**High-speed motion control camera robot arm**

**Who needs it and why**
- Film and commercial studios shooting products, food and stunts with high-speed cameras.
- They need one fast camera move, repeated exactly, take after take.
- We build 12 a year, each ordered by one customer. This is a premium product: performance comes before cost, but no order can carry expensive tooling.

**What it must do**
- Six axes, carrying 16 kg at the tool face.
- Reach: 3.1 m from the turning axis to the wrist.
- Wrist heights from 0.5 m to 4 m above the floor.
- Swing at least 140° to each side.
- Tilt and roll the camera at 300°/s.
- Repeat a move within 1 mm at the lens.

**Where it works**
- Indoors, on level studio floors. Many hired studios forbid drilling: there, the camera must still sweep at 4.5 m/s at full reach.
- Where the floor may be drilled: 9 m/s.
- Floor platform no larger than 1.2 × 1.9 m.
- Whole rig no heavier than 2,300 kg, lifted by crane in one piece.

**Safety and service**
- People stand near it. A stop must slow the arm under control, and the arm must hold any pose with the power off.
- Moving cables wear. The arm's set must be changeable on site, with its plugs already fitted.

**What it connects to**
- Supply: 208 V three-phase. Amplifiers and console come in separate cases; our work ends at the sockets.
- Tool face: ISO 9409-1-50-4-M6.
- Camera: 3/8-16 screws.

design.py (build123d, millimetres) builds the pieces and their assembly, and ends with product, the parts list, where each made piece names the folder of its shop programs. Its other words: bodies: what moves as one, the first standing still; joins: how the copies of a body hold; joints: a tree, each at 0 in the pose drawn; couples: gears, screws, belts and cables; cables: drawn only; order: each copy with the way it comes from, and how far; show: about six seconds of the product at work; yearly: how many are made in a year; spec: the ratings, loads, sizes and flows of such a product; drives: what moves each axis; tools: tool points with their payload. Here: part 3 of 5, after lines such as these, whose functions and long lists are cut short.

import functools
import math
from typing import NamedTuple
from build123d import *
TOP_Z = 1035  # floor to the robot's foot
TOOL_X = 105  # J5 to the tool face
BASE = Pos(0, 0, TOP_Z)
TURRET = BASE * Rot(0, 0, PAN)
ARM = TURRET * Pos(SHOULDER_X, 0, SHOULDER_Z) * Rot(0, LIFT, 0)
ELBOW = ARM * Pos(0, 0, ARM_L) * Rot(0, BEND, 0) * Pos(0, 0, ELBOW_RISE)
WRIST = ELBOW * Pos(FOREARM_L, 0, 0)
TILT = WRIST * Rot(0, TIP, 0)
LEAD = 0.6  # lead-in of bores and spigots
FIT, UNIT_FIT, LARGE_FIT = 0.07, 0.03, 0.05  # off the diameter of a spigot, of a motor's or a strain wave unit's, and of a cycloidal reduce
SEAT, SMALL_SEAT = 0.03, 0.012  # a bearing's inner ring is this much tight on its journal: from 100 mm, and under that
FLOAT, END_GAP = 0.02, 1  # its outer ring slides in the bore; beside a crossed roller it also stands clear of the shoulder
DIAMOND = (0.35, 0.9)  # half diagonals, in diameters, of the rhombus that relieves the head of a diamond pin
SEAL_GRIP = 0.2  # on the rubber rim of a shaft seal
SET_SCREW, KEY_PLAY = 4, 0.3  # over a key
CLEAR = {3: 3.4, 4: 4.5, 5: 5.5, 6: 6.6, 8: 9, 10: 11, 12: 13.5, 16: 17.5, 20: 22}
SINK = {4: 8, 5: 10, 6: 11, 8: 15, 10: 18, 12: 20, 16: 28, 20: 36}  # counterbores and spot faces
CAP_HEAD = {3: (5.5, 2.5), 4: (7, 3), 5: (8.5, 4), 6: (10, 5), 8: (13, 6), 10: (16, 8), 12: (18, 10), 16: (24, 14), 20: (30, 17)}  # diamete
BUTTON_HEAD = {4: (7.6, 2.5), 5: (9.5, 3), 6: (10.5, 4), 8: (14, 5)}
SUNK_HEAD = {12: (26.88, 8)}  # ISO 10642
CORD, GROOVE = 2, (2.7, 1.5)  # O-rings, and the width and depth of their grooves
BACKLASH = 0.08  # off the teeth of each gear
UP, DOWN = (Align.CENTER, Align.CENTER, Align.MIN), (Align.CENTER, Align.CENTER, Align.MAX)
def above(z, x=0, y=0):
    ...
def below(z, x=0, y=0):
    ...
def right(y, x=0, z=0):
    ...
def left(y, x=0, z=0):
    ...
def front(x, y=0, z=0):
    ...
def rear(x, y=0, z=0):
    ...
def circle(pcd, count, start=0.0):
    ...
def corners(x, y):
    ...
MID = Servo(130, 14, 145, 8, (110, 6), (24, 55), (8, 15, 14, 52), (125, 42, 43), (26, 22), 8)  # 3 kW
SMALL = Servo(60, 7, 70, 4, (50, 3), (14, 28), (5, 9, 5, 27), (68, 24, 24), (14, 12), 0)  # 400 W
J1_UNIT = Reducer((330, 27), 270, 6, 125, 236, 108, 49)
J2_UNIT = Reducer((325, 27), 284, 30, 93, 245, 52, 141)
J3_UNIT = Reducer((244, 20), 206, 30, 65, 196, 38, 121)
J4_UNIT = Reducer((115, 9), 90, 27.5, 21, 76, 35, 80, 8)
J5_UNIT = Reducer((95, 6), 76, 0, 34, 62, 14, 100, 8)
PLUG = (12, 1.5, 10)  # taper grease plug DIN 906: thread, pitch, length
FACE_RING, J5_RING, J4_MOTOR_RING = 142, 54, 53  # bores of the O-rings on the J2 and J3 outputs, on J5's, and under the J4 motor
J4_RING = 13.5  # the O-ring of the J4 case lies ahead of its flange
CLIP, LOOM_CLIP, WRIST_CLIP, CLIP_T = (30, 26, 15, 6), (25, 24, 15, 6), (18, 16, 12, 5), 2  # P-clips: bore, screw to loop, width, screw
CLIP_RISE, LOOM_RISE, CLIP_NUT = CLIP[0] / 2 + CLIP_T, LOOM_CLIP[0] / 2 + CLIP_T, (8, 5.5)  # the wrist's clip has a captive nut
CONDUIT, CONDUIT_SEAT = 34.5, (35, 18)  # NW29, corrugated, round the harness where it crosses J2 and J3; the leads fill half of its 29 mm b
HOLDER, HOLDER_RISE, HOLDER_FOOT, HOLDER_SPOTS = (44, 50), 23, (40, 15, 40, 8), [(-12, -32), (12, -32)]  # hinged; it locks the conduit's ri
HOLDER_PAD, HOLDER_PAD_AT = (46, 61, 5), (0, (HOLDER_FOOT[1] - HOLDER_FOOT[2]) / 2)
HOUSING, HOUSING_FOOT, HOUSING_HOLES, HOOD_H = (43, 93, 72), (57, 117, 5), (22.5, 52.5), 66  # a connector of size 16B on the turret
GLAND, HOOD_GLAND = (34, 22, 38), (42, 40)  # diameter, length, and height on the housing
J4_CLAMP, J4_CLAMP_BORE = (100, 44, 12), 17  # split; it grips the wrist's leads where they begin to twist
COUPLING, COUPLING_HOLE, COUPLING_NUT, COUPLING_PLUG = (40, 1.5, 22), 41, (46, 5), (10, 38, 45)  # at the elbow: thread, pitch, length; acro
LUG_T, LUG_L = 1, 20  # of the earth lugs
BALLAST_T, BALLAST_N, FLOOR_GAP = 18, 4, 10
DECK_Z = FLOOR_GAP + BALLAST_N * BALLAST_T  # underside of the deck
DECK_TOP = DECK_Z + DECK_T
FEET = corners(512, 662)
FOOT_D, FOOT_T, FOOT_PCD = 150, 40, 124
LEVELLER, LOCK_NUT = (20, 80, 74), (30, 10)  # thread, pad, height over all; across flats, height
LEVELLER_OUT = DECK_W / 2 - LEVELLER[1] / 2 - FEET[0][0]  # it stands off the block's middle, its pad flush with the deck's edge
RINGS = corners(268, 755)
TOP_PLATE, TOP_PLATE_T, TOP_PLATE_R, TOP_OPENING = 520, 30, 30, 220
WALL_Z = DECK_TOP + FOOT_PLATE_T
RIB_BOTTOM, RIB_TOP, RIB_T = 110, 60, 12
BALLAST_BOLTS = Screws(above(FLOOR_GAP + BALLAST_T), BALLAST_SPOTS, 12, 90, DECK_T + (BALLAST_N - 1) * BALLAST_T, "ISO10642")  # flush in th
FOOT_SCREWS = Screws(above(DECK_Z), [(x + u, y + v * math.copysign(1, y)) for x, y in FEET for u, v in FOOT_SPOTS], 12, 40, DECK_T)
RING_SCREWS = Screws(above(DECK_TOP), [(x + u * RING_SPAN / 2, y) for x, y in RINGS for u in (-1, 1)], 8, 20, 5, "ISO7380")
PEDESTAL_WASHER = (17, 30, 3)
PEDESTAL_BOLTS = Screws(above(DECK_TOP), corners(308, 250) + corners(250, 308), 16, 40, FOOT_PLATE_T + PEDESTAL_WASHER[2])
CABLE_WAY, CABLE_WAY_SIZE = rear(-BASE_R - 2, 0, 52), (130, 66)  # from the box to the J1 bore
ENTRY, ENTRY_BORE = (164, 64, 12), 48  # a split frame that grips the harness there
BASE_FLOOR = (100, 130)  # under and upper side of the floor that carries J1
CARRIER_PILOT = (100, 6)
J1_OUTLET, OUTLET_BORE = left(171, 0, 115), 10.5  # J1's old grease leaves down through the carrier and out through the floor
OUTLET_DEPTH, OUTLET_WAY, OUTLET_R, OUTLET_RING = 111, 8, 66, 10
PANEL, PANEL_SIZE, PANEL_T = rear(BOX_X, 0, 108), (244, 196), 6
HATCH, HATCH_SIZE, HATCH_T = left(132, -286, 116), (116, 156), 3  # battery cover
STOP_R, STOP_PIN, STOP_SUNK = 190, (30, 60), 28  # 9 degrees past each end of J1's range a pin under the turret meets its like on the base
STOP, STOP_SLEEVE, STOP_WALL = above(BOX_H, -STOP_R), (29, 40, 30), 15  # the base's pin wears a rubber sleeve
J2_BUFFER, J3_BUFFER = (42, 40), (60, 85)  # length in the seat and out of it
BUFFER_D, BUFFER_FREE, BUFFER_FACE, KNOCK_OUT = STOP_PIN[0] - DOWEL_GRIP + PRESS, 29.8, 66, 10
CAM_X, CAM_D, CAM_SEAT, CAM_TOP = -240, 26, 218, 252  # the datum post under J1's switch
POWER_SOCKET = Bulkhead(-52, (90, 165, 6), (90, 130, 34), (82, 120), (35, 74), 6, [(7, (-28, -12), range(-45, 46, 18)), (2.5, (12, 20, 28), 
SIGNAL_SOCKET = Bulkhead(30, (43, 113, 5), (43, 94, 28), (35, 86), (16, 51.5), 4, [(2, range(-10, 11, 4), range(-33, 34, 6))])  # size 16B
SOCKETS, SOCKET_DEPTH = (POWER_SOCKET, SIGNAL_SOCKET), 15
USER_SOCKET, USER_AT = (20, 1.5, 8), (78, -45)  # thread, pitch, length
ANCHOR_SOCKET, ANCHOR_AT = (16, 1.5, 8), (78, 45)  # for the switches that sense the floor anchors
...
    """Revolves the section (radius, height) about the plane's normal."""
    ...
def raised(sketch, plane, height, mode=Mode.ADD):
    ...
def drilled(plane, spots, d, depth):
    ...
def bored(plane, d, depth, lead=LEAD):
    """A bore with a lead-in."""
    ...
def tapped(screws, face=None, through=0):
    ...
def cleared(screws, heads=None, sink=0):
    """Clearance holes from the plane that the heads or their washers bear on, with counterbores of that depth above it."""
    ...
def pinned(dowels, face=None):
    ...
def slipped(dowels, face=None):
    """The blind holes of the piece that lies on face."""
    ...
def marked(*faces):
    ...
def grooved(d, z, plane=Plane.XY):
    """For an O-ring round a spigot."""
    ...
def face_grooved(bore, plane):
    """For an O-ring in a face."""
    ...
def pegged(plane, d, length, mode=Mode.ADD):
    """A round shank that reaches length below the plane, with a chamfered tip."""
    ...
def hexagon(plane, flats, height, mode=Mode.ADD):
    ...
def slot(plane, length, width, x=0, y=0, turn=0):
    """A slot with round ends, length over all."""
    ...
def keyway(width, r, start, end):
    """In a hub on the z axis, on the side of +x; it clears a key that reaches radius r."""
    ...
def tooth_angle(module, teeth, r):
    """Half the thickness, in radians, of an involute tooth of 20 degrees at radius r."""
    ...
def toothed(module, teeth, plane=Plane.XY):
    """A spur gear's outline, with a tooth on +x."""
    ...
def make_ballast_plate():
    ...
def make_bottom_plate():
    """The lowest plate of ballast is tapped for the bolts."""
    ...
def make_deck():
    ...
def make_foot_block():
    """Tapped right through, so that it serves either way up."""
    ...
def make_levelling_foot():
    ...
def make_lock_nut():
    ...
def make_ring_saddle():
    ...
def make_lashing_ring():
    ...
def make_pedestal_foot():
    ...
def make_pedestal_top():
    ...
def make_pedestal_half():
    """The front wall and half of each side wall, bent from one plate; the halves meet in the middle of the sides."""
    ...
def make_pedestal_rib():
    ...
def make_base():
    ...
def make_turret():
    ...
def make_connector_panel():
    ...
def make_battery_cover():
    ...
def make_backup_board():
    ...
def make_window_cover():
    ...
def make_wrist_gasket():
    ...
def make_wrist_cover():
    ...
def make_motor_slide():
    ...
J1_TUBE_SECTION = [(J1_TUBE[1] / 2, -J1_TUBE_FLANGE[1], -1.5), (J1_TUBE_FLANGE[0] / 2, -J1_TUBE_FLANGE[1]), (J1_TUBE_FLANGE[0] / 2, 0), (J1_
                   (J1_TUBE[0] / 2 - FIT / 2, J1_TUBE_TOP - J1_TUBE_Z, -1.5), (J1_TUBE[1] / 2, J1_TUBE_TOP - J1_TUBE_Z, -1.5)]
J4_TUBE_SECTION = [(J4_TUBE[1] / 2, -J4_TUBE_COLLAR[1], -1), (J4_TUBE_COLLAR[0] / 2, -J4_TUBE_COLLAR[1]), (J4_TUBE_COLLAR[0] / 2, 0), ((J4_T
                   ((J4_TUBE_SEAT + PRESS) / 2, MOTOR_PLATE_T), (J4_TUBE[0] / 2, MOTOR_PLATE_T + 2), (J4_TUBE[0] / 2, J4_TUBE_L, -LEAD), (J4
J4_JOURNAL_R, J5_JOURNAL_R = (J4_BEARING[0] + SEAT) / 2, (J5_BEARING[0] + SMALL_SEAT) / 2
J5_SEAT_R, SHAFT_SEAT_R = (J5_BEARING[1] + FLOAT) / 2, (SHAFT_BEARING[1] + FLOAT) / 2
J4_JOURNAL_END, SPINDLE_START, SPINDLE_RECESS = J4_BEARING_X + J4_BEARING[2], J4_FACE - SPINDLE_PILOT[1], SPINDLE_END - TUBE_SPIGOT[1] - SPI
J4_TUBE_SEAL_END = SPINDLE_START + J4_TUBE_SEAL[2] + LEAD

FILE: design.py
SPINDLE_SECTION = [(J4_TUBE_SEAL[1] / 2, SPINDLE_START, -LEAD), (SPINDLE_PILOT[0] / 2 - FIT / 2, SPINDLE_START, -LEAD), (SPINDLE_PILOT[0] / 2 - FIT / 2, J4_FACE), (SPINDLE_R, J4_FACE, -LEAD),
                   (SPINDLE_R, J4_BEARING_X - 8), (J4_JOURNAL_R, J4_BEARING_X - 2), (J4_JOURNAL_R, J4_JOURNAL_END), (J4_BEARING[0] / 2 + 5, J4_JOURNAL_END), (J4_BEARING[0] / 2 + 5, J4_JOURNAL_END + 2),
                   (J4_SEAL[0] / 2 - FIT / 2, J4_JOURNAL_END + 2), (J4_SEAL[0] / 2 - FIT / 2, SPINDLE_END, -1), (TUBE_SPIGOT[0] / 2, SPINDLE_END, -LEAD), (TUBE_SPIGOT[0] / 2, SPINDLE_RECESS),
                   (SPINDLE_BORE / 2, SPINDLE_RECESS, -2), (SPINDLE_BORE / 2, J4_FACE + SPINDLE_WEB), (J4_BORE / 2, J4_FACE + SPINDLE_WEB), (J4_BORE / 2, J4_TUBE_SEAL_END), (J4_TUBE_SEAL[1] / 2, J4_TUBE_SEAL_END)]
TRUNNION_START = -TRUNNION_Y - TRUNNION_PILOT
TRUNNION_FLOOR, TRUNNION_RING = TRUNNION_START + TRUNNION_LIP[1], TRUNNION_START + TRUNNION_PILOT / 2
SHAFT_LAND = (TRUNNION_FLOOR + SHAFT_BEARING[2], -TRUNNION_END - SHAFT_BEARING[2])  # between the bearings, whose inner rings stop on it; the seal runs here
TRUNNION_SECTION = [(TRUNNION_LIP[0] / 2, TRUNNION_START), (TILT_BORE / 2 - FIT / 2, TRUNNION_START, -LEAD), (TILT_BORE / 2 - FIT / 2, -TRUNNION_Y), (J5_UNIT.body / 2 - 0.2, -TRUNNION_Y), (J5_UNIT.body / 2 - 0.2, TILT_Y),
                    (J5_BEARING[0] / 2 + 3, TILT_Y), (J5_BEARING[0] / 2 + 3, FORK_GAP), (J5_JOURNAL_R, FORK_GAP), (J5_JOURNAL_R, -TRUNNION_END, -LEAD), (SHAFT_SEAT_R, -TRUNNION_END, -0.3),
                    (SHAFT_SEAT_R, SHAFT_LAND[1] - SHAFT_PLAY), (SHAFT_SEAL[1] / 2, SHAFT_LAND[1] - SHAFT_PLAY, -0.3),
                    (SHAFT_SEAL[1] / 2, SHAFT_LAND[0]), (SHAFT_SEAT_R, SHAFT_LAND[0]), (SHAFT_SEAT_R, TRUNNION_FLOOR, -0.3), (TRUNNION_LIP[0] / 2, TRUNNION_FLOOR)]
CAM_SECTION = [(CLEAR[CAM_SCREW.d] / 2, 0), (CAM_D / 2, 0), (CAM_D / 2, CAM_TOP - CAM_SEAT, -2), (SINK[CAM_SCREW.d] / 2, CAM_TOP - CAM_SEAT), (SINK[CAM_SCREW.d] / 2, CAM_SCREW.grip), (CLEAR[CAM_SCREW.d] / 2, CAM_SCREW.grip)]
RING_END = FORK_Y + J5_UNIT.flange[1]
CARRIER_RING_SECTION = [(J5_SEAT_R, FORK_GAP, -LEAD), (J5_UNIT.body / 2 - FIT / 2, FORK_GAP, -LEAD), (J5_UNIT.body / 2 - FIT / 2, FORK_Y), (J5_UNIT.flange[0] / 2, FORK_Y), (J5_UNIT.flange[0] / 2, RING_END, -LEAD),
                        (J5_BEARING[1] / 2 - 3, RING_END), (J5_BEARING[1] / 2 - 3, END_GAP - TRUNNION_END), (J5_SEAT_R, END_GAP - TRUNNION_END)]
SHAFT_R, SHAFT_END_R, SHAFT_LAND_R = (SHAFT_D + SMALL_SEAT / 2) / 2, (SHAFT_D - UNIT_FIT) / 2, SHAFT_SEAL[0] / 2  # k5 only under the bearings, which slide over the ends
SHAFT_SECTION = [(0, SHAFT_FROM), (SHAFT_END_R, SHAFT_FROM, -LEAD), (SHAFT_END_R, TRUNNION_FLOOR), (SHAFT_R, TRUNNION_FLOOR), (SHAFT_R, SHAFT_LAND[0]), (SHAFT_LAND_R, SHAFT_LAND[0]),
                 (SHAFT_LAND_R, SHAFT_LAND[1], -0.4), (SHAFT_R, SHAFT_LAND[1]), (SHAFT_R, -TRUNNION_END), (SHAFT_END_R, -TRUNNION_END), (SHAFT_END_R, SHAFT_TO, -LEAD), (0, SHAFT_TO)]
TOOL_T = TOOL_X - J6_FACE
FLANGE_DOWEL = TOOL_DOWEL._replace(face=below(0), spots=[(-y, x) for x, y in TOOL_DOWEL.spots])  # as the tool flange lies
FLANGE_MARK = right(-TOOL_D / 2, 0, TOOL_T / 2)  # J6
TOOL_SECTION = [(0, -TOOL_SPIGOT[1]), (TOOL_SPIGOT[0] / 2 - FIT / 2, -TOOL_SPIGOT[1], -LEAD), (TOOL_SPIGOT[0] / 2 - FIT / 2, 0), (TOOL_D / 2, 0), (TOOL_D / 2, TOOL_T, -LEAD),
                (TOOL_PILOT[0] / 2, TOOL_T, -LEAD), (TOOL_PILOT[0] / 2, TOOL_T - TOOL_PILOT[1]), (0, TOOL_T - TOOL_PILOT[1])]


def make_datum_post():
    with BuildPart() as post:
        turned(CAM_SECTION)
    return post.part


def buffer_section(buffer):
    sunk, out = buffer
    return [(0, -sunk), (BUFFER_D / 2, -sunk, -1.5), (BUFFER_D / 2, 0), (BUFFER_FREE / 2, 1), (BUFFER_FREE / 2, out, -1.5), (0, out)]


def make_shoulder_buffer():
    with BuildPart() as pin:
        turned(buffer_section(J2_BUFFER))
    return pin.part


def make_elbow_buffer():
    with BuildPart() as pin:
        turned(buffer_section(J3_BUFFER))
    return pin.part


def make_j1_guide_tube():
    with BuildPart() as tube:
        turned(J1_TUBE_SECTION)
        grooved(J1_TUBE[0], J1_TUBE_RING)
        cleared(J1_TUBE_SCREWS, below(-J1_TUBE_FLANGE[1]))
    return tube.part


def make_j4_guide_tube():
    with BuildPart() as tube:
        turned(J4_TUBE_SECTION)
    return tube.part


def make_spindle():
    with BuildPart() as spindle:
        turned(SPINDLE_SECTION)
        cleared(SPINDLE_SCREWS, above(J4_FACE + SPINDLE_WEB))
        grooved(SPINDLE_PILOT[0], J4_FACE - SPINDLE_PILOT[1] / 2)
        pinned(SPINDLE_DOWEL, below(J4_FACE))
        tapped(ROOT_SCREWS, above(SPINDLE_END))
        pinned(ROOT_DOWEL, above(SPINDLE_END))
    return spindle.part


def make_trunnion():
    screws = TRUNNION_SCREWS
    with BuildPart() as trunnion:
        turned(TRUNNION_SECTION)
        grooved(TILT_BORE, TRUNNION_RING)
        cleared(screws, above(screws.grip - TRUNNION_Y), TRUNNION_T - screws.grip)
    return trunnion.part


def make_bearing_ring():
    with BuildPart() as ring:
        turned(CARRIER_RING_SECTION)
        cleared(CARRIER_RING_SCREWS, above(RING_END))
    return ring.part


def make_bevel_shaft():
    floor = front(SHAFT_D / 2 - KEY_DEPTH)
    with BuildPart() as shaft:
        turned(SHAFT_SECTION)
        for z in KEYS_AT:
            raised(slot(floor, KEY[2], KEY[0], 0, z, 90), floor, 2 * KEY_DEPTH, Mode.SUBTRACT)
    return shaft.part


def make_tool_flange():
    face = above(TOOL_T)
    with BuildPart() as flange:
        turned(TOOL_SECTION)
        cleared(TOOL_SCREWS, above(TOOL_SCREWS.grip), TOOL_T - TOOL_SCREWS.grip)
        tapped(MOUNT_SCREWS, face, TOOL_T)
        drilled(face, [(DOWEL_AT[0], -DOWEL_AT[1])], DOWEL[0], TOOL_T)
        pinned(FLANGE_DOWEL)
        marked(FLANGE_MARK)
    return flange.part


def make_j1_gear():
    screws = J1_GEAR_SCREWS
    with BuildPart() as gear:
        raised(toothed(J1_MODULE, J1_TEETH[0]), Plane.XY, J1_GEAR_W)
        bored(below(0), J1_GEAR_BORE, J1_GEAR_W)
        drilled(above(J1_GEAR_W), [(0, 0)], J1_GEAR_RECESS, J1_GEAR_W - screws.grip)
        cleared(screws, above(screws.grip))
    return gear.part


def pinion(module, teeth, width, hub, servo):
    """Stands with its hub on the shoulder of the motor's shaft."""
    raised(toothed(module, teeth, above(hub[1])), Plane.XY, width)
    Cylinder(hub[0] / 2, hub[1], align=UP)
    bored(below(0), servo.shaft[0], hub[1] + width)
    keyway(*servo.key[:2], 0, hub[1] + width)


def make_j1_pinion():
    with BuildPart() as gear:
        pinion(J1_MODULE, J1_TEETH[1], J1_PINION_W, J1_PINION_HUB, MID)
    return gear.part


def make_j4_gear():
    with BuildPart() as gear:
        raised(toothed(J4_MODULE, J4_TEETH[0], above(-J4_GEAR_RIM)), Plane.XY, J4_GEAR_W + J4_GEAR_RIM)
        bored(below(-J4_GEAR_RIM), J4_INPUT[0], J4_GEAR_RIM)
        drilled(above(J4_GEAR_W), [(0, 0)], J4_BORE, J4_GEAR_W)
        cleared(J4_GEAR_SCREWS, above(J4_GEAR_W))
    return gear.part


def make_j4_pinion():
    with BuildPart() as gear:
        pinion(J4_MODULE, J4_TEETH[1], J4_PINION_W, J4_PINION_HUB, SMALL)
        drilled(front(J4_PINION_HUB[0] / 2, 0, J4_PINION_HUB[1] / 2), [(0, 0)], SET_SCREW, J4_PINION_HUB[0] / 2)
    return gear.part


# ================================================================ bought: motors and reducers
def servo_outline(servo, z, less=0):
    """The square frame, its corners taken off to clear the screws."""
    half, diagonal = servo.frame / 2 - less, servo.pcd / 2 - CAP_HEAD[servo.screw][0] / 2 - 2 - less
    return outline([(x, y, math.sqrt(2) * diagonal - 2 * half) for x, y in corners(half, half)], above(z))


def servo_sockets(servo):
    """The mouths of the power and brake socket and of the encoder socket."""
    stator, brake, encoder = servo.lengths
    return [rear(-servo.frame / 2 - servo.plug[1], 0, z) for z in (servo.plug[0] - stator, -stator - brake - encoder / 2)]


def keyed_socket(mouth, d, length):
    turned([(0, -length), (d / 2, -length), (d / 2, 0, -0.5), (d / 2 - 1.5, 0), (d / 2 - 1.5, -d / 3), (0, -d / 3)], mouth)
    with Locations(mouth):
        with Locations((d / 2 - 1.5, 0, -1)):
            Box(2, 1.5, d / 3, align=DOWN)


def spigot(d, start, end, sealed=True, fit=UNIT_FIT):
    """The section of a spigot from its tip to its shoulder, with the groove of its O-ring."""
    r, middle, half = (d - fit) / 2, (start + end) / 2, math.copysign(GROOVE[0] / 2, end - start)
    groove = [(r, middle - half), (d / 2 - GROOVE[1], middle - half), (d / 2 - GROOVE[1], middle + half), (r, middle + half)]
    return [(r, start, -LEAD), *(groove if sealed else []), (r, end)]


def rotor_section(servo, play=0.0):
    """Shaft and magnets; with play, the room that they turn in."""
    r, magnets, stator = servo.shaft[0] / 2 + 3 + play, 0.28 * servo.frame + 10 * play, servo.lengths[0]
    start, end, tail = -servo.flange - 10 + play, 12 - stator - play, -stator - servo.lengths[1] - servo.lengths[2] / 2 - play
    return [(r, servo.pilot[1] + 1), (r, start), (magnets, start), (magnets, end), (r - 3, end), (r - 3, tail), (0, tail)]


def rotor_room(servo):
    turned([(0, servo.pilot[1] + 1), *rotor_section(servo, 0.05)], mode=Mode.SUBTRACT)


def make_stator(servo):
    with BuildPart() as stator:
        raised(outline([(x, y, -servo.screw / 2) for x, y in corners(servo.frame / 2, servo.frame / 2)]), Plane.XY, -servo.flange)
        raised(servo_outline(servo, 0), Plane.XY, -servo.lengths[0])
        turned([(0, servo.pilot[1]), *spigot(servo.pilot[0], servo.pilot[1], 0, servo is not SMALL), (0, 0)])
        keyed_socket(servo_sockets(servo)[0], *servo.plug)
        drilled(Plane.XY, circle(servo.pcd, 4, 45), CLEAR[servo.screw], servo.flange)
        rotor_room(servo)
    return stator.part


def make_rotor(servo):
    (d, length), (width, r, start, end) = servo.shaft, servo.key
    with BuildPart() as rotor:
        turned([(0, length), (d / 2 - FIT / 4, length, -LEAD), (d / 2 - FIT / 4, servo.pilot[1] + 1), *rotor_section(servo)])
        raised(slot(front(0), end - start, width - FIT / 2, 0, (start + end) / 2, 90), front(0), r)
        if servo.end_screw:
            drilled(above(length), [(0, 0)], servo.end_screw, 2.5 * servo.end_screw)
    return rotor.part


def make_brake(servo):
    with BuildPart() as brake:
        raised(servo_outline(servo, -servo.lengths[0], 1), Plane.XY, -servo.lengths[1])
        rotor_room(servo)
    return brake.part


def make_encoder(servo):
    start, r = -sum(servo.lengths[:2]), 0.42 * servo.frame
    with BuildPart() as encoder:
        turned([(0, start), (r, start), (r, start - servo.lengths[2], servo.screw), (0, start - servo.lengths[2])])
        keyed_socket(servo_sockets(servo)[1], 0.85 * servo.plug[0], servo.plug[1] + servo.frame / 2 - r + 3)
        rotor_room(servo)
    return encoder.part


def race_section(unit, z, play=0.0):
    inner, outer = unit.core - 0.75 * unit.race - play, unit.core + 0.25 * unit.race
    return [(inner, z - play), (outer, z - play), (outer, z + unit.race + play), (inner, z + unit.race + play)]


def make_output_bearing(unit):
    with BuildPart() as bearing:
        turned(race_section(unit, 0))
    return bearing.part


def make_reducer_case(unit, screws):
    (d, t), inner, r = unit.flange, unit.core + 0.5, (unit.body - unit.fit) / 2
    back = spigot(unit.body, -unit.back, 0, unit is not J4_UNIT, unit.fit) if unit.back else []
    with BuildPart() as case:
        turned([(0, -unit.back), *back, (d / 2, 0), (d / 2, t), (r, t), (r, unit.end, -LEAD), (inner, unit.end), (inner, unit.lid - unit.back or 1 - unit.back), (0, unit.lid - unit.back or 1 - unit.back)])
        drilled(below(-unit.back), [(0, 0)], unit.shaft + 0.1 if unit.lid else 2 * inner, unit.lid or 1)
        for z in unit.races:
            turned(race_section(unit, z), mode=Mode.SUBTRACT)
        cleared(screws, above(screws.grip), t - screws.grip)
        if unit is J4_UNIT:
            grooved(unit.body, J4_RING)
        if not unit.back:
            drilled(below(0), [(0, 0)], PULLEY_HUB[0] + 4, 3)  # for the pulley's hub
    return case.part


def generator(unit, play=0.0):
    """The section of a wave generator, from the axis outward and back."""
    start, r = unit.lid - unit.back + 1, unit.core - 2 + play
    return [(unit.shaft / 2, start - play), (r, start - play), (r, start + unit.race + play), (unit.shaft / 2, start + unit.race + play)]


def output_body(unit, screws, dowel):
    """The carrier of a cycloidal reducer or the flexspline of a strain wave unit, with its tapped face."""
    start, r = unit.lid - unit.back + 1, (unit.out_d - unit.fit) / 2
    turned([(0, start), (unit.core - FIT / 2, start), *([(unit.core - FIT / 2, unit.end + 0.5), (r, unit.end + 0.5)] if unit.core < r else []), (r, unit.out, -LEAD), (0, unit.out)])
    for z in unit.races:
        turned(race_section(unit, z, 0.05), mode=Mode.SUBTRACT)
    tapped(screws, above(unit.out))
    if unit.lid:
        slipped(dowel, below(unit.out))
        turned(generator(unit, 0.5), mode=Mode.SUBTRACT)
        drilled(below(start), [(0, 0)], unit.shaft + 0.1, unit.race + 6.5)
    else:
        pinned(dowel, above(unit.out))


def make_j1_output():
    unit, (d, height) = J1_UNIT, CARRIER_PILOT
    with BuildPart() as carrier:
        output_body(unit, CARRIER_SCREWS, CARRIER_DOWEL)
        turned([(0, unit.out + height), *spigot(d, unit.out + height, unit.out, False), (0, unit.out)])
        bored(above(unit.out + height), J1_TUBE[0], unit.out)
        drilled(below(-unit.back), [(0, 0)], unit.shaft + 0.1, unit.back + J1_SLEEVE)
        drilled(above(J1_SLEEVE + 0.1), [(0, 0)], unit.shaft + 21, 12.2)
        tapped(J1_TUBE_SCREWS, above(unit.out + height))
        drilled(above(unit.out), [(0, -OUTLET_R)], OUTLET_WAY, unit.out + unit.back)
    return carrier.part


def make_j1_input():
    face, r, outer = PLATE_Z - J1_GEAR_Z, J1_TUBE[0] / 2 + 1, J1_UNIT.shaft / 2
    with BuildPart() as sleeve:
        turned([(r, face - 6), *spigot(J1_GEAR_BORE, face - 6, face, False), (outer, face), (outer, J1_SLEEVE - 12), (outer + 10, J1_SLEEVE - 12), (outer + 10, J1_SLEEVE), (r, J1_SLEEVE)])
        tapped(J1_GEAR_SCREWS, below(face))
    return sleeve.part


def make_cycloid_output(unit, screws, dowel):
    with BuildPart() as carrier:
        output_body(unit, screws, dowel)
        drilled(above(unit.out), [(0, 0)], unit.shaft + 0.1, unit.out + unit.back)
        face_grooved(FACE_RING, above(unit.out))
    return carrier.part


def make_input_gear(unit, servo, screw):
    """In the motor's frame: it is keyed to the shaft and drawn onto its end."""
    start, end = servo.key[2] - 4, servo.shaft[1]
    with BuildPart() as gear:
        turned([(0, start), (unit.shaft / 2, start), (unit.shaft / 2, end + screw.grip, -2), (0, end + screw.grip)])
        bored(below(start), servo.shaft[0], end - start)
        keyway(*servo.key[:2], start, end)
        cleared(screw, above(end + screw.grip))
    return gear.part


def make_wave_output(unit, screws, dowel, recess=None, bore=0, ring=0):
    with BuildPart() as output:
        output_body(unit, screws, dowel)
        if recess:
            bored(above(unit.out), recess[0], recess[1] + 0.5)
        if bore:
            drilled(above(unit.out), [(0, 0)], bore, unit.out + unit.back)
        if ring:
            face_grooved(ring, above(unit.out))
    return output.part


def make_j4_input():
    unit, (d, end) = J4_UNIT, J4_INPUT
    inner = generator(unit)[-1][1] + 6
    with BuildPart() as sleeve:
        turned([(J4_BORE / 2, -end), *spigot(d, -end, -unit.back - 0.5, False), (unit.shaft / 2, -unit.back - 0.5), *generator(unit), (unit.shaft / 2, inner), (J4_BORE / 2, inner)])
        tapped(J4_GEAR_SCREWS, below(-end))
    return sleeve.part


def make_wave_input(unit, end, shoulder, key):
    """A wave generator on a keyed shaft; end, shoulder and key lie along the unit's z."""
    inner = generator(unit)[-1][1] + 6
    with BuildPart() as shaft:
        turned([(0, end), (SHAFT_D / 2 - FIT / 4, end, -LEAD), (SHAFT_D / 2 - FIT / 4, shoulder), (unit.shaft / 2, shoulder), *generator(unit), (unit.shaft / 2, inner), (0, inner)])
        raised(slot(front(0), KEY[2], KEY[0] - FIT / 2, 0, key, 90), front(0), KEY_R)
    return shaft.part


# ================================================================ bought: drive parts, bearings and seals
def make_mitre_gear():
    """The apex of its pitch cone lies at the origin, the hub toward +z."""
    cone = MITRE_MODULE * MITRE_TEETH / math.sqrt(2)
    inner, root = 1 - MITRE_FACE / cone, -1.25 * MITRE_MODULE
    heights = [k * MITRE_MODULE for k in (-1.5, -0.8, 0, 0.5, 1)]
    flank = [(h, (cone + h) * tooth_angle(MITRE_MODULE, MITRE_TEETH * math.sqrt(2), cone + h) - BACKLASH / 2) for h in heights]
    tooth = flank + [(h, -half) for h, half in reversed(flank)]
    r, z = (cone + root) / math.sqrt(2), (cone - root) / math.sqrt(2)
    with BuildPart() as one:
        loft([outline([(k * h, k * half) for h, half in tooth], Plane(Vector(1, 0, 1).normalized() * cone * k, (1, 0, -1), (1, 0, 1))) for k in (inner + 0.02, 0.98)], ruled=True)
    with BuildPart() as gear:
        turned([(0, inner * z), (inner * r, inner * z), (r, z), (MITRE_HUB / 2, z + r - MITRE_HUB / 2), (MITRE_HUB / 2, MITRE_BACK), (0, MITRE_BACK)])
        with PolarLocations(0, MITRE_TEETH):
            add(one.part)
        bored(above(MITRE_BACK), SHAFT_D, MITRE_BACK)
        keyway(KEY[0], KEY_R, 0, MITRE_BACK)
        drilled(front(MITRE_HUB / 2, 0, KEYS_AT[0]), [(0, 0)], SET_SCREW, MITRE_HUB / 2)
    return gear.part


def make_pulley(bore, key_width, key_r, flanged):
    """Only the motor's pulley has flanges, so that the belt slips sideways onto the other."""
    (d, hub), (rim, t) = PULLEY_HUB, PULLEY_FLANGE
    end = hub + PULLEY_FACE + 2 * t
    with BuildPart() as pulley:
        turned([(0, 0), (d / 2, 0), (d / 2, hub), (PULLEY_R, hub), (PULLEY_R, end), (0, end)])
        drilled(above(end), circle(2 * PULLEY_R - 1.1, PULLEY_TEETH), 3.25, end - hub)
        if flanged:
            with Locations((0, 0, hub), (0, 0, end - t)):
                Cylinder(rim / 2, t, align=UP)
        bored(below(0), bore, end)
        keyway(key_width, key_r, 0, end)
        drilled(front(d / 2, 0, hub / 2), [(0, 0)], SET_SCREW, d / 2)
    return pulley.part

def make_belt(centres):
    start = above(PULLEY_HUB[1] + PULLEY_FLANGE[1] + (PULLEY_FACE - BELT_W) / 2)
    with BuildPart() as belt:
        for r, mode in ((PULLEY_R + BELT_T, Mode.ADD), (PULLEY_R, Mode.SUBTRACT)):
            raised(slot(start, centres + 2 * r, 2 * r, -centres / 2), start, BELT_W, mode)
    return belt.part


def make_washer(bore, d, t):
    with BuildPart() as washer:
        turned([(bore / 2, 0), (d / 2, 0), (d / 2, t), (bore / 2, t)])
    return washer.part


def make_insert():
    with BuildPart() as insert:
        Cylinder(INSERT[0] / 2, INSERT[1], align=DOWN)
        drilled(Plane.XY, [(0, 0)], LID_SCREWS.d, INSERT[1])
    return insert.part


def ball_track(size, play=0.0, mode=Mode.ADD):
    bore, d, width = size
    with Locations((0, 0, width / 2)):
        Torus((bore + d) / 4, (d - bore) / 7 + play, mode=mode)


def make_inner_ring(size, balls=True):
    bore, d, width = size
    with BuildPart() as ring:
        add(make_washer(bore, bore + 0.317 * (d - bore), width))
        if balls:
            ball_track(size)
    return ring.part


def make_outer_ring(size, balls=True):
    bore, d, width = size
    r = (bore + 0.317 * (d - bore)) / 2 + 0.3
    with BuildPart() as ring:
        turned([(r, 0), (d / 2, 0, -0.3), (d / 2, width, -0.3), (r, width)])
        if balls:
            ball_track(size, 0.05, Mode.SUBTRACT)
    return ring.part


def make_lip_seal(size):
    """Open toward z = 0, where the grease is; the lip is drawn into its shaft."""
    r, outer, width = size[0] / 2, (size[1] + SEAL_GRIP) / 2, size[2]
    t = (size[1] - size[0]) / 10  # of its walls
    with BuildPart() as seal:
        turned([(outer - t, 0), (outer, 0), (outer, width, -LEAD), (r + t / 2, width), (r + t / 2, width / 2), (r - 0.25, width / 4), (r + t / 2, 1), (r + 1.5 * t, 1), (r + 1.5 * t, width - 2), (outer - t, width - 2)])
    return seal.part


def make_o_ring(bore):
    with BuildPart() as ring:
        Torus((bore + CORD) / 2, CORD / 2)
    return ring.part


def make_key():
    with BuildPart() as key:
        raised(slot(Plane.XY, KEY[2], KEY[0]), Plane.XY, KEY[1])
    return key.part


# ================================================================ bought: screws, fittings, electrics and camera
@functools.cache
def make_screw(kind, d, length):
    with BuildPart() as screw:
        pegged(Plane.XY, d, length)
        if kind == "ISO10642":
            head, key = SUNK_HEAD[d]
            turned([(0, 0), (head / 2, 0), (d / 2, (d - head) / 2), (0, (d - head) / 2)])
            hexagon(Plane.XY, key, -0.4 * d, Mode.SUBTRACT)
        elif kind == "ISO4026":
            hexagon(Plane.XY, d / 2, -0.55 * d, Mode.SUBTRACT)
        elif kind == "ISO7380":
            (head, key), height = BUTTON_HEAD[d], 0.55 * d
            turned([(0, 0), (head / 2, 0), (head / 2, 0.15 * height), (0.4 * head, 0.7 * height, 0.5 * d), (0.22 * head, height), (0, height)])
            hexagon(above(height), key, -0.6 * height, Mode.SUBTRACT)
        else:
            head, key = CAP_HEAD.get(d, (1.5 * d, 0.83 * d))
            turned([(0, 0), (head / 2, 0), (head / 2, d, -d / 12), (0, d)])
            hexagon(above(d), key, -0.55 * d, Mode.SUBTRACT)
    return screw.part


def make_dowel(d, length):
    with BuildPart() as dowel:
        turned([(0, 0), (d / 2, 0, -d / 10), (d / 2, length, -d / 10), (0, length)])
    return dowel.part


def make_diamond_pin(d, length):
    """The round shank is the lower half; the head bears on two lands, along y."""
    r, shoulder, (narrow, wide) = (d - UNIT_FIT) / 2, above(length / 2), (d * share for share in DIAMOND)
    with BuildPart() as pin:
        turned([(0, 0), (d / 2, 0, -d / 10), (d / 2, length / 2), (r, length / 2), (r, length, -d / 10), (0, length)])
        for side in (-1, 1):
            raised(outline([(0, wide), (side * narrow, 0), (0, -wide), (side * d, -wide), (side * d, wide)], shoulder), shoulder, length / 2, Mode.SUBTRACT)
    return pin.part


def make_grease_plug():
    with BuildPart() as plug:
        turned([(0, 0), (PLUG[0] / 2, 0, -0.9), (PLUG[0] / 2, -PLUG[2], -0.9), (0, -PLUG[2])])
        hexagon(Plane.XY, 6, -5, Mode.SUBTRACT)
    return plug.part


def make_eye_bolt():
    with BuildPart() as bolt:
        pegged(Plane.XY, *EYE)
        turned([(0, 0), (17.5, 0), (17.5, 5.5), (4, 12), (0, 12)])
        with Locations(right(0, 0, 30.5)):
            Torus(24.5, 7)
    return bolt.part


def make_conduit_holder():
    """Its foot lies on z = 0, and the conduit runs along x, from either end."""
    (d, length), (foot, near, far, t) = HOLDER, HOLDER_FOOT
    ends = [front(length / 2, 0, HOLDER_RISE), rear(-length / 2, 0, HOLDER_RISE)]
    with BuildPart() as holder:
        raised(slab(foot, near + far, 3, Plane.XY, *HOLDER_PAD_AT), Plane.XY, t)
        Box(foot - 8, 2 * near - 2, HOLDER_RISE, align=UP)
        turned([(0, 0), (d / 2, 0, -1), (d / 2, -length, -1), (0, -length)], ends[0])
        drilled(ends[0], [(0, 0)], LOOM_CLIP[0], length)
        for end in ends:
            bored(end, *CONDUIT_SEAT, 2)
        drilled(above(t), HOLDER_SPOTS, CLEAR[ELBOW_HOLDER_SCREWS.d], t)
    return holder.part


def make_j4_clamp():
    """Its recess lies over the collar of the guide tube."""
    width, height, t = J4_CLAMP
    with BuildPart() as clamp:
        raised(slab(width, height, 6), Plane.XY, t)
        bored(above(t), J4_CLAMP_BORE, t, 1.5)
        drilled(below(0), [(0, 0)], J4_TUBE_COLLAR[0] + 1, J4_TUBE_COLLAR[1] + 0.5)
        cleared(J4_CLAMP_SCREWS, above(t))
    return clamp.part


def make_clip(size, nut=False):
    """Its foot lies on z = 0 with the screw at the origin; the loop runs along y, on the side of -x."""
    (d, reach, width, screw), t = size, CLIP_T
    with BuildPart() as clip:
        with BuildSketch(right(width / 2)):
            with Locations((-reach, d / 2 + t)):
                Circle(d / 2 + t)
            Polygon((-reach, 0), (width / 2, 0), (width / 2, t), (-reach, t), align=None)
            with Locations((-reach, d / 2 + t)):
                Circle(d / 2, mode=Mode.SUBTRACT)
        extrude(amount=width)
        if nut:
            hexagon(above(t), *CLIP_NUT)
        drilled(above(t + CLIP_NUT[1]), [(0, 0)], screw if nut else CLEAR[screw], t + CLIP_NUT[1])
    return clip.part


def make_entry_frame():
    width, height, t = ENTRY
    with BuildPart() as frame:
        raised(slab(width, height, 6), Plane.XY, t)
        bored(above(t), ENTRY_BORE, t, 2)
        cleared(ENTRY_SCREWS, above(t))
    return frame.part


def make_bulkhead_socket(size):
    (width, length, flange), (*collar, height) = size.flange, size.collar
    with BuildPart() as socket:
        raised(slab(width, length, 3), Plane.XY, flange)
        raised(slab(*collar, 5), Plane.XY, height)
        raised(slab(size.opening[0] - 2, size.opening[1] - 2, 3), Plane.XY, -SOCKET_DEPTH)
        raised(slab(*size.opening, 3, above(height)), Plane.XY, -12, Mode.SUBTRACT)
        for d, columns, rows in size.contacts:
            drilled(above(height - 12), [(x, y) for x in columns for y in rows], d, 8)
        drilled(above(flange), corners(*size.holes), CLEAR[size.screw], flange)
        with Locations(*[front(0, side * collar[1] / 3, height - 10) for side in (-1, 1)]):
            Cylinder(3, width + 8)  # the pins that the hood's levers latch on
    return socket.part


def make_turret_socket():
    """The leads come in through a gland on the side of +y."""
    (width, length, height), (*foot, t), (d, reach, z) = HOUSING, HOUSING_FOOT, GLAND
    mouth = left(length / 2 + reach, 0, z)
    with BuildPart() as socket:
        raised(slab(*foot, 3), Plane.XY, t)
        raised(slab(width, length, 5), Plane.XY, height)
        raised(slab(width - 8, length - 8, 3), Plane.XY, height + 12)
        turned([(0, 0), (d / 2, 0, -2), (d / 2, -reach - 1), (0, -reach - 1)], mouth)
        bored(mouth, LOOM_CLIP[0], reach)
        cleared(TURRET_SOCKET_SCREWS, above(t))
    return socket.part


def make_turret_plug():
    """The hood stands on its socket, on z = 0; its gland locks the conduit and grips the leads."""
    (width, length, _), (d, reach) = HOUSING, HOOD_GLAND
    mouth = above(HOOD_H + reach)
    with BuildPart() as hood:
        raised(outline([(-length / 2, 0), (length / 2, 0), (length / 2, HOOD_H, 16), (-length / 2, HOOD_H, 16)], front(-width / 2)), front(0), width)
        raised(slab(width - 7.6, length - 7.6, 3), Plane.XY, 12.5, Mode.SUBTRACT)
        turned([(0, 0), (d / 2, 0, -1), (d / 2, -reach - 1), (0, -reach - 1)], mouth)
        bored(mouth, *CONDUIT_SEAT, 2)
        drilled(mouth, [(0, 0)], LOOM_CLIP[0], reach)
    return hood.part


def make_elbow_socket():
    """Its flange lies inside the wall, on z = 0."""
    d, _, length = COUPLING
    with BuildPart() as socket:
        turned([(0, -SOCKET_DEPTH), (d / 2 - 3, -SOCKET_DEPTH), (d / 2 - 3, -3), (d / 2 + 4, -3), (d / 2 + 4, 0), (d / 2, 0), (d / 2, length, -1), (0, length)])
        drilled(above(length), [(0, 0)], d - 10, 6)
        with Locations((d / 2 - 5, 0, length)):
            Box(4, 3, 6, align=DOWN)  # its key
    return socket.part


def make_socket_nut():
    with BuildPart() as nut:
        hexagon(Plane.XY, *COUPLING_NUT)
        drilled(above(COUPLING_NUT[1]), [(0, 0)], COUPLING[0], COUPLING_NUT[1])
    return nut.part


def make_elbow_plug():
    """In the socket's frame; its leads leave at a right angle, along y."""
    (d, _, length), (foot, outlet, reach) = COUPLING, COUPLING_PLUG
    with BuildPart() as plug:
        turned([(d / 2, foot), (d / 2 + 3, foot), (d / 2 + 3, length + 3, -1), (d / 2 - 2, length + 3), (d / 2 - 2, outlet + 16, 6), (0, outlet + 16), (0, length), (d / 2, length)])
        turned([(0, 0), (14, 0), (14, reach, -1), (0, reach)], left(0, 0, outlet))
    return plug.part


def make_tube_bush():
    """It sits on the lip of the J1 guide tube, at z = 0."""
    (d, on, height), (outer, bore) = TUBE_BUSH, J1_TUBE
    grip = (outer - BUSH_GRIP) / 2
    with BuildPart() as bush:
        turned([(bore / 2, 0), (grip, 0), (grip, -on, -LEAD), (d / 2, -on), (d / 2, height, 2), (bore / 2, height, 6)])
    return bush.part


def make_round_socket(size):
    thread, _, length = size
    with BuildPart() as socket:
        pegged(Plane.XY, thread, length)
        hexagon(Plane.XY, thread + 4, 4)
        keyed_socket(above(14), thread, 10)
    return socket.part


def make_earth_lug():
    with BuildPart() as lug:
        raised(slot(Plane.XY, LUG_L + 6, 12, 3 - LUG_L / 2), Plane.XY, LUG_T)
        turned([(0, 0), (2.5, 0), (2.5, 9), (0, 9)], rear(9 - LUG_L, 0, 2.5))
        drilled(above(LUG_T), [(0, 0)], 6.4, LUG_T)
    return lug.part


def make_cell_pack():
    with BuildPart() as pack:
        raised(slab(PACK[0], PACK[1], 4), Plane.XY, PACK[2])
        raised(slot(Plane.XY, 2 * PACK_HOLES[1][0] + 10, 10), Plane.XY, PACK_SCREWS.grip)
        drilled(above(PACK_SCREWS.grip), PACK_HOLES, CLEAR[PACK_SCREWS.d], PACK_SCREWS.grip)
    return pack.part


def make_datum_switch():
    width, height, depth = SWITCH_SIZE
    with BuildPart() as switch:
        raised(slab(width, depth, 8, right(height / 2, 0, depth / 2)), right(0), height)
        turned([(0, 0), (8, 0), (8, SWITCH.origin.Z - CAM_TOP - 2, -1), (0, SWITCH.origin.Z - CAM_TOP - 2)], right(0, 0, -CAM_X - math.hypot(SWITCH.origin.X, SWITCH.origin.Y)))
        cleared(SWITCH_SCREWS, above(depth))
    return switch.part


def lens_mount(play=0.0):
    """The section of the lens's flange, which lies behind the camera's lock ring."""
    throat, flange, t = LENS_MOUNT
    return [(0, -2 * t - play), (flange / 2 + play, -2 * t - play), (flange / 2 + play, -t), (throat / 2 + play, -t), (throat / 2 + play, 0)]


def make_camera():
    """It hangs by its top, which lies on z = 0; the lens looks along +x."""
    (back, nose), mid = CAMERA_X, -CAMERA_H / 2
    side = right(-CAMERA_W / 2, 0, mid)
    with BuildPart() as camera:
        raised(slab(CAMERA_W, CAMERA_H, 12, front(back, 0, mid)), front(0), nose - back)
        chamfer(camera.faces().sort_by(Axis.X)[-1].edges(), 6)
        turned([(0, nose), (LENS_D / 2, nose), (LENS_D / 2, nose + 14), (LENS_D / 2 - 5, nose + 14), (LENS_D / 2 - 5, LENS_SEAT), (0, LENS_SEAT)], front(0, 0, mid))
        turned([*lens_mount(0.05), (0, 0)], front(LENS_SEAT, 0, mid), Mode.SUBTRACT)
        raised(slab(58, 48, 3, side, -26, 16), side, -2, Mode.SUBTRACT)  # screen
        for z in range(-10, 51, 12):
            raised(slab(46, 5, 2, side, -100, z), side, -5, Mode.SUBTRACT)  # cooling slots
        for x, d in ((-42, 18), (-10, 12), (-80, 10), (-100, 10), (-120, 10)):
            turned([(0, 0), (d / 2, 0), (d / 2, 4, -1), (0, 4)], side.shift_origin((x, -CAMERA_W / 2, mid - 38)))  # buttons and sockets
        for x in (back + 8, nose - 20):  # seams of the back and of the front plate
            seam = front(x, 0, mid)
            raised(slab(CAMERA_W + 2, CAMERA_H + 2, 12, seam) - slab(CAMERA_W - 2, CAMERA_H - 2, 11, seam), seam, 1, Mode.SUBTRACT)
        for y, z in corners(CAMERA_W / 2 - 16, CAMERA_H / 2 - 16):  # screw heads in the front plate
            turned([(0, 0), (4.5, 0), (4.5, 2, 1), (0, 2)], front(nose, y, mid + z))
            hexagon(front(nose + 2, y, mid + z), 3, -2, Mode.SUBTRACT)
        drilled(Plane.XY, CAMERA_SPOTS, CAMERA_THREAD[0], CAMERA_DEPTH)
    return camera.part


def make_lens():
    r, length = LENS_D / 2, LENS_END - LENS_SEAT
    with BuildPart() as lens:
        turned([*lens_mount(), (r - 8, 0), (r - 8, 6), (r, 6, -1), (r, length, -2), (r - 9, length), (r - 30, length - 16), (0, length - 12)])
    return lens.part


# ================================================================ assembly
FLOOR = Location()
J1_AT, J2_AT, J3_AT = TURRET * J1_SEAT.location, TURRET * J2_SEAT.location, ELBOW * J3_SEAT.location
J4_AT, J5_AT, J6_AT = ELBOW * J4_SEAT.location, WRIST * J5_SEAT.location, TILT * J6_SEAT.location
MOTORS = {  # turned so that the sockets face the harness
    "J1": TURRET * J1_MOTOR.location * Rot(0, 0, 180), "J2": TURRET * J2_MOTOR.location * Rot(0, 0, 90), "J3": ELBOW * J3_MOTOR.location,
    "J4": ELBOW * J4_MOTOR.location, "J5": WRIST * J5_MOTOR.location, "J6": WRIST * J6_MOTOR.location}
MEDIUM_MOTORS, SMALL_MOTORS = [MOTORS["J1"], MOTORS["J3"]], [MOTORS["J4"], MOTORS["J5"], MOTORS["J6"]]
J1_MESH, J4_MESH = TURRET * Rot(0, 0, J1_ANGLE), ELBOW * Rot(180 / J4_TEETH[0], 0, 0)  # a tooth in a gap
J6_MESH = TILT * front(0).location * Rot(0, 0, 180 / MITRE_TEETH)
AXLE = TILT * right(0).location  # trunnion and bevel shaft
MOTOR_PULLEYS = [MOTORS[j] * Pos(0, 0, PULLEY_Y - FORK_Y) for j in ("J5", "J6")]
DRIVEN_PULLEYS = [WRIST * left(PULLEY_Y).location, AXLE * Pos(0, 0, PULLEY_Y)]
MITRES = [AXLE, J6_MESH]
SHAFT_BEARINGS = [AXLE * Pos(0, 0, z) for z in (TRUNNION_FLOOR, SHAFT_LAND[1])]
RING_PLACES = [Pos(x, y, DECK_TOP) * Rot(0, 0, 0 if x > 0 else 180) for x, y in RINGS]
LEVELLERS = corners(FEET[0][0] + LEVELLER_OUT, FEET[0][1])
BUFFERS = [*[TURRET * face.location for face in J2_STOPS], ELBOW * J3_STOP.location]
COUPLING_AT = ELBOW * REAR_SOCKET.location
HOOD_AT = TURRET * TURRET_SOCKET.offset(HOUSING[2]).location
HOLDERS = [*[ARM * face.location for face in ARM_HOLDERS], ELBOW * ELBOW_HOLDER.location]
LOOM_CLIPS = [ARM * ARM_PAD.location * Pos(*ARM_CLIP_SCREW.spots[0]) * Rot(0, 0, -90), *[ELBOW * face.offset(DRUM_TAB[2]).location for face in DRUM_TABS]]
LUGS = [BASE * EARTH_SCREW.face.location, ARM * ARM_PAD.location * Pos(*ARM_EARTH_SCREW.spots[0]) * Rot(0, 0, 180)]
PLUGS = [frame * face.location for frame, faces in ((TURRET, TURRET_PLUGS), (ARM, ARM_PLUGS), (ELBOW, ELBOW_PLUGS), (BASE, [J1_OUTLET]), (TILT, TILT_PLUGS)) for face in faces]
ROUND_SOCKETS = [BASE * PANEL.location * Pos(*USER_AT, PANEL_T), WRIST * WRIST_SOCKET.location]
INSIDE = BASE * HATCH_INSIDE.location
RADIAL = Rot(0, 90, 0)  # turns z onto x

# Cap screws are of class 12.9, button and countersunk heads of 10.9; all go in with threadlocker but for the earth screws, which have toothed washers
SCREW_SETS = {  # name: body, frame, sets
    "Ballast bolt": ("frame", FLOOR, BALLAST_BOLTS), "Foot screw": ("frame", FLOOR, FOOT_SCREWS), "Ring screw": ("frame", FLOOR, RING_SCREWS),
    "Pedestal bolt": ("frame", FLOOR, PEDESTAL_BOLTS), "Base bolt": ("frame", BASE, BASE_BOLTS), "Carrier screw": ("frame", BASE, CARRIER_SCREWS),
    "Panel screw": ("frame", BASE, PANEL_SCREWS), "Battery cover screw": ("frame", BASE, HATCH_SCREWS),
    "Socket screw": ("frame", BASE, SIGNAL_SCREWS), "Power socket screw": ("frame", BASE, POWER_SCREWS),
    "Earth screw": ("frame", BASE, EARTH_SCREW), "Board screw": ("frame", BASE, BOARD_SCREWS), "Cell holder screw": ("frame", BASE, PACK_SCREWS),
    "Guide tube screw": ("frame", BASE, J1_TUBE_SCREWS), "Datum post screw": ("frame", BASE, CAM_SCREW), "Entry frame screw": ("frame", BASE, ENTRY_SCREWS),
    "J1 case screw": ("turret", TURRET, J1_CASE_SCREWS), "J1 motor screw": ("turret", TURRET, J1_MOTOR_SCREWS), "J2 case screw": ("turret", TURRET, J2_CASE_SCREWS),
    "J2 motor screw": ("turret", TURRET, J2_MOTOR_SCREWS), "Tray screw": ("turret", TURRET, TRAY_SCREWS), "Switch screw": ("turret", TURRET, SWITCH_SCREWS),
    "Zero plate screw": ("turret", TURRET, ZERO_SCREWS), "Turret clip screw": ("turret", TURRET, CLAMP_SCREW), "Turret socket screw": ("turret", TURRET, TURRET_SOCKET_SCREWS),
    "J1 gear screw": ("J1 input", J1_MESH, J1_GEAR_SCREWS), "J1 pinion screw": ("J1 rotor", TURRET, J1_PINION_SCREW), "J2 draw screw": ("J2 rotor", TURRET, J2_INPUT_SCREW),
    "Shoulder screw": ("lower arm", ARM, SHOULDER_SCREWS), "Elbow screw": ("lower arm", ARM, ELBOW_SCREWS), "Window screw": ("lower arm", ARM, *WINDOW_SCREWS),
    "Arm clip screw": ("lower arm", ARM, ARM_CLIP_SCREW), "Arm earth screw": ("lower arm", ARM, ARM_EARTH_SCREW), "Arm holder screw": ("lower arm", ARM, *ARM_HOLDER_SCREWS),
    "Elbow clip screw": ("elbow", ELBOW, *RING_CLIP_SCREWS), "Elbow holder screw": ("elbow", ELBOW, ELBOW_HOLDER_SCREWS),
    "J4 clamp screw": ("elbow", ELBOW, J4_CLAMP_SCREWS), "Lid screw": ("elbow", ELBOW, LID_SCREWS),
    "J3 case screw": ("elbow", ELBOW, J3_CASE_SCREWS), "J3 motor screw": ("elbow", ELBOW, J3_MOTOR_SCREWS), "J4 case screw": ("elbow", ELBOW, J4_CASE_SCREWS),
    "Motor plate screw": ("elbow", ELBOW, MOTOR_PLATE_SCREWS), "J4 motor screw": ("elbow", ELBOW, J4_MOTOR_SCREWS), "Rear cover screw": ("elbow", ELBOW, *REAR_SCREWS),
    "Side cover screw": ("elbow", ELBOW, SIDE_SCREWS), "J3 draw screw": ("J3 rotor", ELBOW, J3_INPUT_SCREW), "J4 gear screw": ("J4 input", J4_MESH, J4_GEAR_SCREWS),
    "Spindle screw": ("forearm", ELBOW, SPINDLE_SCREWS), "Root screw": ("forearm", ELBOW, ROOT_SCREWS), "Collar screw": ("forearm", WRIST, COLLAR_SCREWS),
    "J5 case screw": ("forearm", WRIST, J5_CASE_SCREWS), "Bearing ring screw": ("forearm", WRIST, CARRIER_RING_SCREWS), "Wrist motor screw": ("forearm", WRIST, *WRIST_MOTOR_SCREWS),
    "Slide screw": ("forearm", WRIST, *SLIDE_SCREWS), "Wrist cover screw": ("forearm", WRIST, *COVER_SCREWS), "Wrist clip screw": ("forearm", WRIST, WRIST_CLIP_SCREW),
    "Tilt screw": ("tilt", TILT, TILT_SCREWS), "Trunnion screw": ("tilt", TILT, TRUNNION_SCREWS), "J6 case screw": ("tilt", TILT, J6_CASE_SCREWS),
    "Tool flange screw": ("flange", TILT, TOOL_SCREWS), "Camera plate screw": ("flange", TILT * Rot(90, 0, 0), MOUNT_SCREWS),
}
WASHERS = {"Shoulder washer": "Shoulder screw", "Elbow washer": "Elbow screw", "Root washer": "Root screw", "Collar washer": "Collar screw", "Tilt washer": "Tilt screw"}
DOWEL_SETS = {  # name: body, frame, set, the copy that they are pressed into
    "Base dowel": ("frame", BASE, BASE_DOWELS, "Pedestal top-1"), "Carrier dowel": ("frame", BASE, CARRIER_DOWEL, "J1 reducer carrier-1"),
    "Shoulder dowel": ("lower arm", ARM, SHOULDER_DOWEL, "J2 reducer carrier-1"), "Elbow dowel": ("lower arm", ARM, ELBOW_DOWEL, "J3 reducer carrier-1"),
    "Spindle dowel": ("forearm", ELBOW, SPINDLE_DOWEL, "Spindle-1"), "Root dowel": ("forearm", ELBOW, ROOT_DOWEL, "Spindle-1"), "Collar dowel": ("forearm", WRIST, COLLAR_DOWEL, "Wrist fork-1"),
    "Tilt dowel": ("tilt", TILT, TILT_DOWEL, "Tilt housing-1"), "Flange dowel": ("flange", TILT, TOOL_DOWEL, "Tool flange-1"),
}


def screwed(name):
    """The place and the shape of each screw of that name."""
    _, frame, *sets = SCREW_SETS[name]
    return [(frame * s.heads.location * Pos(*spot), make_screw(s.kind, s.d, s.length)) for s in sets for spot in s.spots]


def washered(name):
    _, frame, screws = SCREW_SETS[WASHERS[name]]
    washer = make_washer(*screws.washer)
    return [(frame * screws.seat.location * Pos(*spot), washer) for spot in screws.spots]

def dowelled(name):
    _, frame, dowels, _ = DOWEL_SETS[name]
    pin = (make_diamond_pin if dowels.diamond else make_dowel)(dowels.d, dowels.length)
    return [(frame * dowels.face.location * Pos(x, y, -dowels.depth) * Rot(0, 0, math.degrees(math.atan2(y, x))), pin) for x, y in dowels.spots]


if __name__ == "__main__":
    ballast_plate, foot_block, levelling_foot, ring_saddle, lashing_ring = make_ballast_plate(), make_foot_block(), make_levelling_foot(), make_ring_saddle(), make_lashing_ring()
    pedestal_half, pedestal_rib, wrist_cover, wrist_gasket, motor_slide = make_pedestal_half(), make_pedestal_rib(), make_wrist_cover(), make_wrist_gasket(), make_motor_slide()
    lock_nut, pedestal_washer, stop_pin, insert = make_lock_nut(), make_washer(*PEDESTAL_WASHER), make_dowel(*STOP_PIN), make_insert()
    medium_stator, medium_rotor, medium_brake, medium_encoder = make_stator(MID), make_rotor(MID), make_brake(MID), make_encoder(MID)
    small_stator, small_rotor, small_brake, small_encoder = make_stator(SMALL), make_rotor(SMALL), make_brake(SMALL), make_encoder(SMALL)
    j1_bearing, j2_bearing, j3_bearing = make_output_bearing(J1_UNIT), make_output_bearing(J2_UNIT), make_output_bearing(J3_UNIT)
    motor_pulley, driven_pulley, mitre_gear, key = make_pulley(SMALL.shaft[0], *SMALL.key[:2], True), make_pulley(SHAFT_D, KEY[0], KEY_R, False), make_mitre_gear(), make_key()
    shaft_inner, shaft_outer, shim = make_inner_ring(SHAFT_BEARING, False), make_outer_ring(SHAFT_BEARING, False), make_washer(*SHIM)
    motor_ring, face_ring = make_o_ring(MID.pilot[0] - 2 * GROOVE[1]), make_o_ring(FACE_RING)
    stop_sleeve, round_socket, standoff = make_washer(*STOP_SLEEVE), make_round_socket(USER_SOCKET), make_washer(3, STANDOFF_D, STANDOFF)
    loom_clip, earth_lug, grease_plug, eye_bolt = make_clip(LOOM_CLIP), make_earth_lug(), make_grease_plug(), make_eye_bolt()
    conduit_holder, window_cover, shoulder_buffer = make_conduit_holder(), make_window_cover(), make_shoulder_buffer()
    short_set_screw, long_set_screw = make_screw("ISO4026", SET_SCREW, 4), make_screw("ISO4026", SET_SCREW, 6)
    camera_screw, camera_washer = make_screw("cap", CAMERA_THREAD[0], CAMERA_THREAD[2]), make_washer(*CAMERA_WASHER)

    assembly = Compound(children=[
        Pos(0, 0, DECK_Z) * make_deck(),  # Deck-1
        *[Pos(0, 0, DECK_Z - k * BALLAST_T) * ballast_plate for k in range(1, BALLAST_N)],  # Ballast plate
        Pos(0, 0, FLOOR_GAP) * make_bottom_plate(),  # Bottom plate-1
        *[Pos(x, y, DECK_Z - FOOT_T / 2) * Rot(180 * (y < 0), 180 * (x < 0), 0) * Pos(0, 0, -FOOT_T / 2) * foot_block for x, y in FEET],  # Foot block
        *[Pos(x, y, 0) * levelling_foot for x, y in LEVELLERS],  # Levelling foot
        *[Pos(x, y, DECK_Z - FOOT_T - LOCK_NUT[1]) * lock_nut for x, y in LEVELLERS],  # Lock nut
        *[at * ring_saddle for at in RING_PLACES],  # Ring saddle
        *[at * lashing_ring for at in RING_PLACES],  # Lashing ring
        Pos(0, 0, DECK_TOP) * make_pedestal_foot(),  # Pedestal foot-1
        *[Pos(x, y, WALL_Z) * pedestal_washer for x, y in PEDESTAL_BOLTS.spots],  # Pedestal washer
        *[Pos(0, 0, WALL_Z) * Rot(0, 0, turn) * pedestal_half for turn in (0, 180)],  # Pedestal half
        *[Rot(0, 0, turn) * right(RIB_T / 2, 0, WALL_Z).location * pedestal_rib for turn in range(0, 360, 90)],  # Pedestal rib
        Pos(0, 0, TOP_Z - TOP_PLATE_T) * make_pedestal_top(),  # Pedestal top-1

        BASE * make_base(),  # Base-1
        BASE * STOP.offset(-STOP_SUNK).location * stop_pin,  # Stop pin-2
        BASE * STOP.location * stop_sleeve,  # Stop sleeve-1
        BASE * CAM_SCREW.face.location * make_datum_post(),  # Datum post-1
        BASE * CABLE_WAY.location * make_entry_frame(),  # Entry frame-1
        BASE * PANEL.location * make_connector_panel(),  # Connector panel-1
        BASE * PANEL.location * Pos(POWER_SOCKET.at, 0, PANEL_T) * make_bulkhead_socket(POWER_SOCKET),  # Bulkhead socket-1
        BASE * PANEL.location * Pos(SIGNAL_SOCKET.at, 0, PANEL_T) * make_bulkhead_socket(SIGNAL_SOCKET),  # Signal socket-1
        *[at * round_socket for at in ROUND_SOCKETS],  # Camera socket
        BASE * PANEL.location * Pos(*ANCHOR_AT, PANEL_T) * make_round_socket(ANCHOR_SOCKET),  # Anchor socket-1
        *[at * earth_lug for at in LUGS],  # Earth lug
        INSIDE * Pos(0, 0, -HATCH_T) * make_battery_cover(),  # Battery cover-1
        *[INSIDE * Pos(x, y, -HATCH_T) * standoff for x, y in BOARD_SPOTS],  # Standoff
        INSIDE * Pos(*BOARD_AT, STANDOFF - HATCH_T) * make_backup_board(),  # Backup board-1
        INSIDE * Pos(*PACK_AT) * make_cell_pack(),  # Cell pack-1

        J1_AT * make_reducer_case(J1_UNIT, J1_CASE_SCREWS),  # J1 reducer case-1
        *[J1_AT * Pos(0, 0, z) * j1_bearing for z in J1_UNIT.races],  # J1 main bearing
        BASE * J1_SEAT.location * make_j1_output(),  # J1 reducer carrier-1
        J1_MESH * J1_SEAT.location * make_j1_input(),  # J1 reducer input-1
        J1_AT * Pos(0, 0, -J1_UNIT.back / 2) * make_o_ring(J1_UNIT.body - 2 * GROOVE[1]),  # J1 O-ring-1
        J1_MESH * Pos(0, 0, J1_GEAR_Z) * make_j1_gear(),  # J1 gear-1
        BASE * Pos(0, 0, J1_TUBE_Z) * make_j1_guide_tube(),  # J1 guide tube-1
        BASE * Pos(0, 0, J1_TUBE_Z + J1_TUBE_RING) * make_o_ring(J1_TUBE[0] - 2 * GROOVE[1]),  # Guide tube O-ring-1
        BASE * Pos(0, 0, J1_TUBE_TOP) * make_tube_bush(),  # Tube bush-1
        BASE * Pos(0, OUTLET_R, BASE_FLOOR[1] - GROOVE[1] / 2) * make_o_ring(OUTLET_RING),  # Outlet O-ring-1
        TURRET * make_turret(),  # Turret-1
        TURRET * below(PLATE_Z + STOP_SUNK, STOP_R).location * stop_pin,  # Stop pin-1
        *[at * shoulder_buffer for at in BUFFERS[:2]],  # Shoulder buffer
        BUFFERS[0] * Pos(0, 0, J2_BUFFER[1] - STOP_SLEEVE[2]) * stop_sleeve,  # Stop sleeve-2
        BUFFERS[1] * Pos(0, 0, J2_BUFFER[1] - STOP_SLEEVE[2]) * stop_sleeve,  # Stop sleeve-3
        TURRET * Pos(0, 0, CHAMBER_TOP) * make_lip_seal(J1_SEAL),  # J1 seal-1
        *[at * medium_stator for at in MEDIUM_MOTORS],  # Medium stator
        *[at * medium_rotor for at in MEDIUM_MOTORS],  # Medium rotor
        *[at * medium_brake for at in MEDIUM_MOTORS],  # Medium brake
        *[at * medium_encoder for at in MEDIUM_MOTORS],  # Medium encoder
        *[at * Pos(0, 0, MID.pilot[1] / 2) * motor_ring for at in MEDIUM_MOTORS],  # Medium motor O-ring
        MOTORS["J1"] * Pos(0, 0, MID.pilot[1] + 1) * make_j1_pinion(),  # J1 pinion-1
        MOTORS["J1"] * Pos(0, 0, MID.shaft[1] + 1) * make_washer(*END_WASHER),  # Pinion washer-1
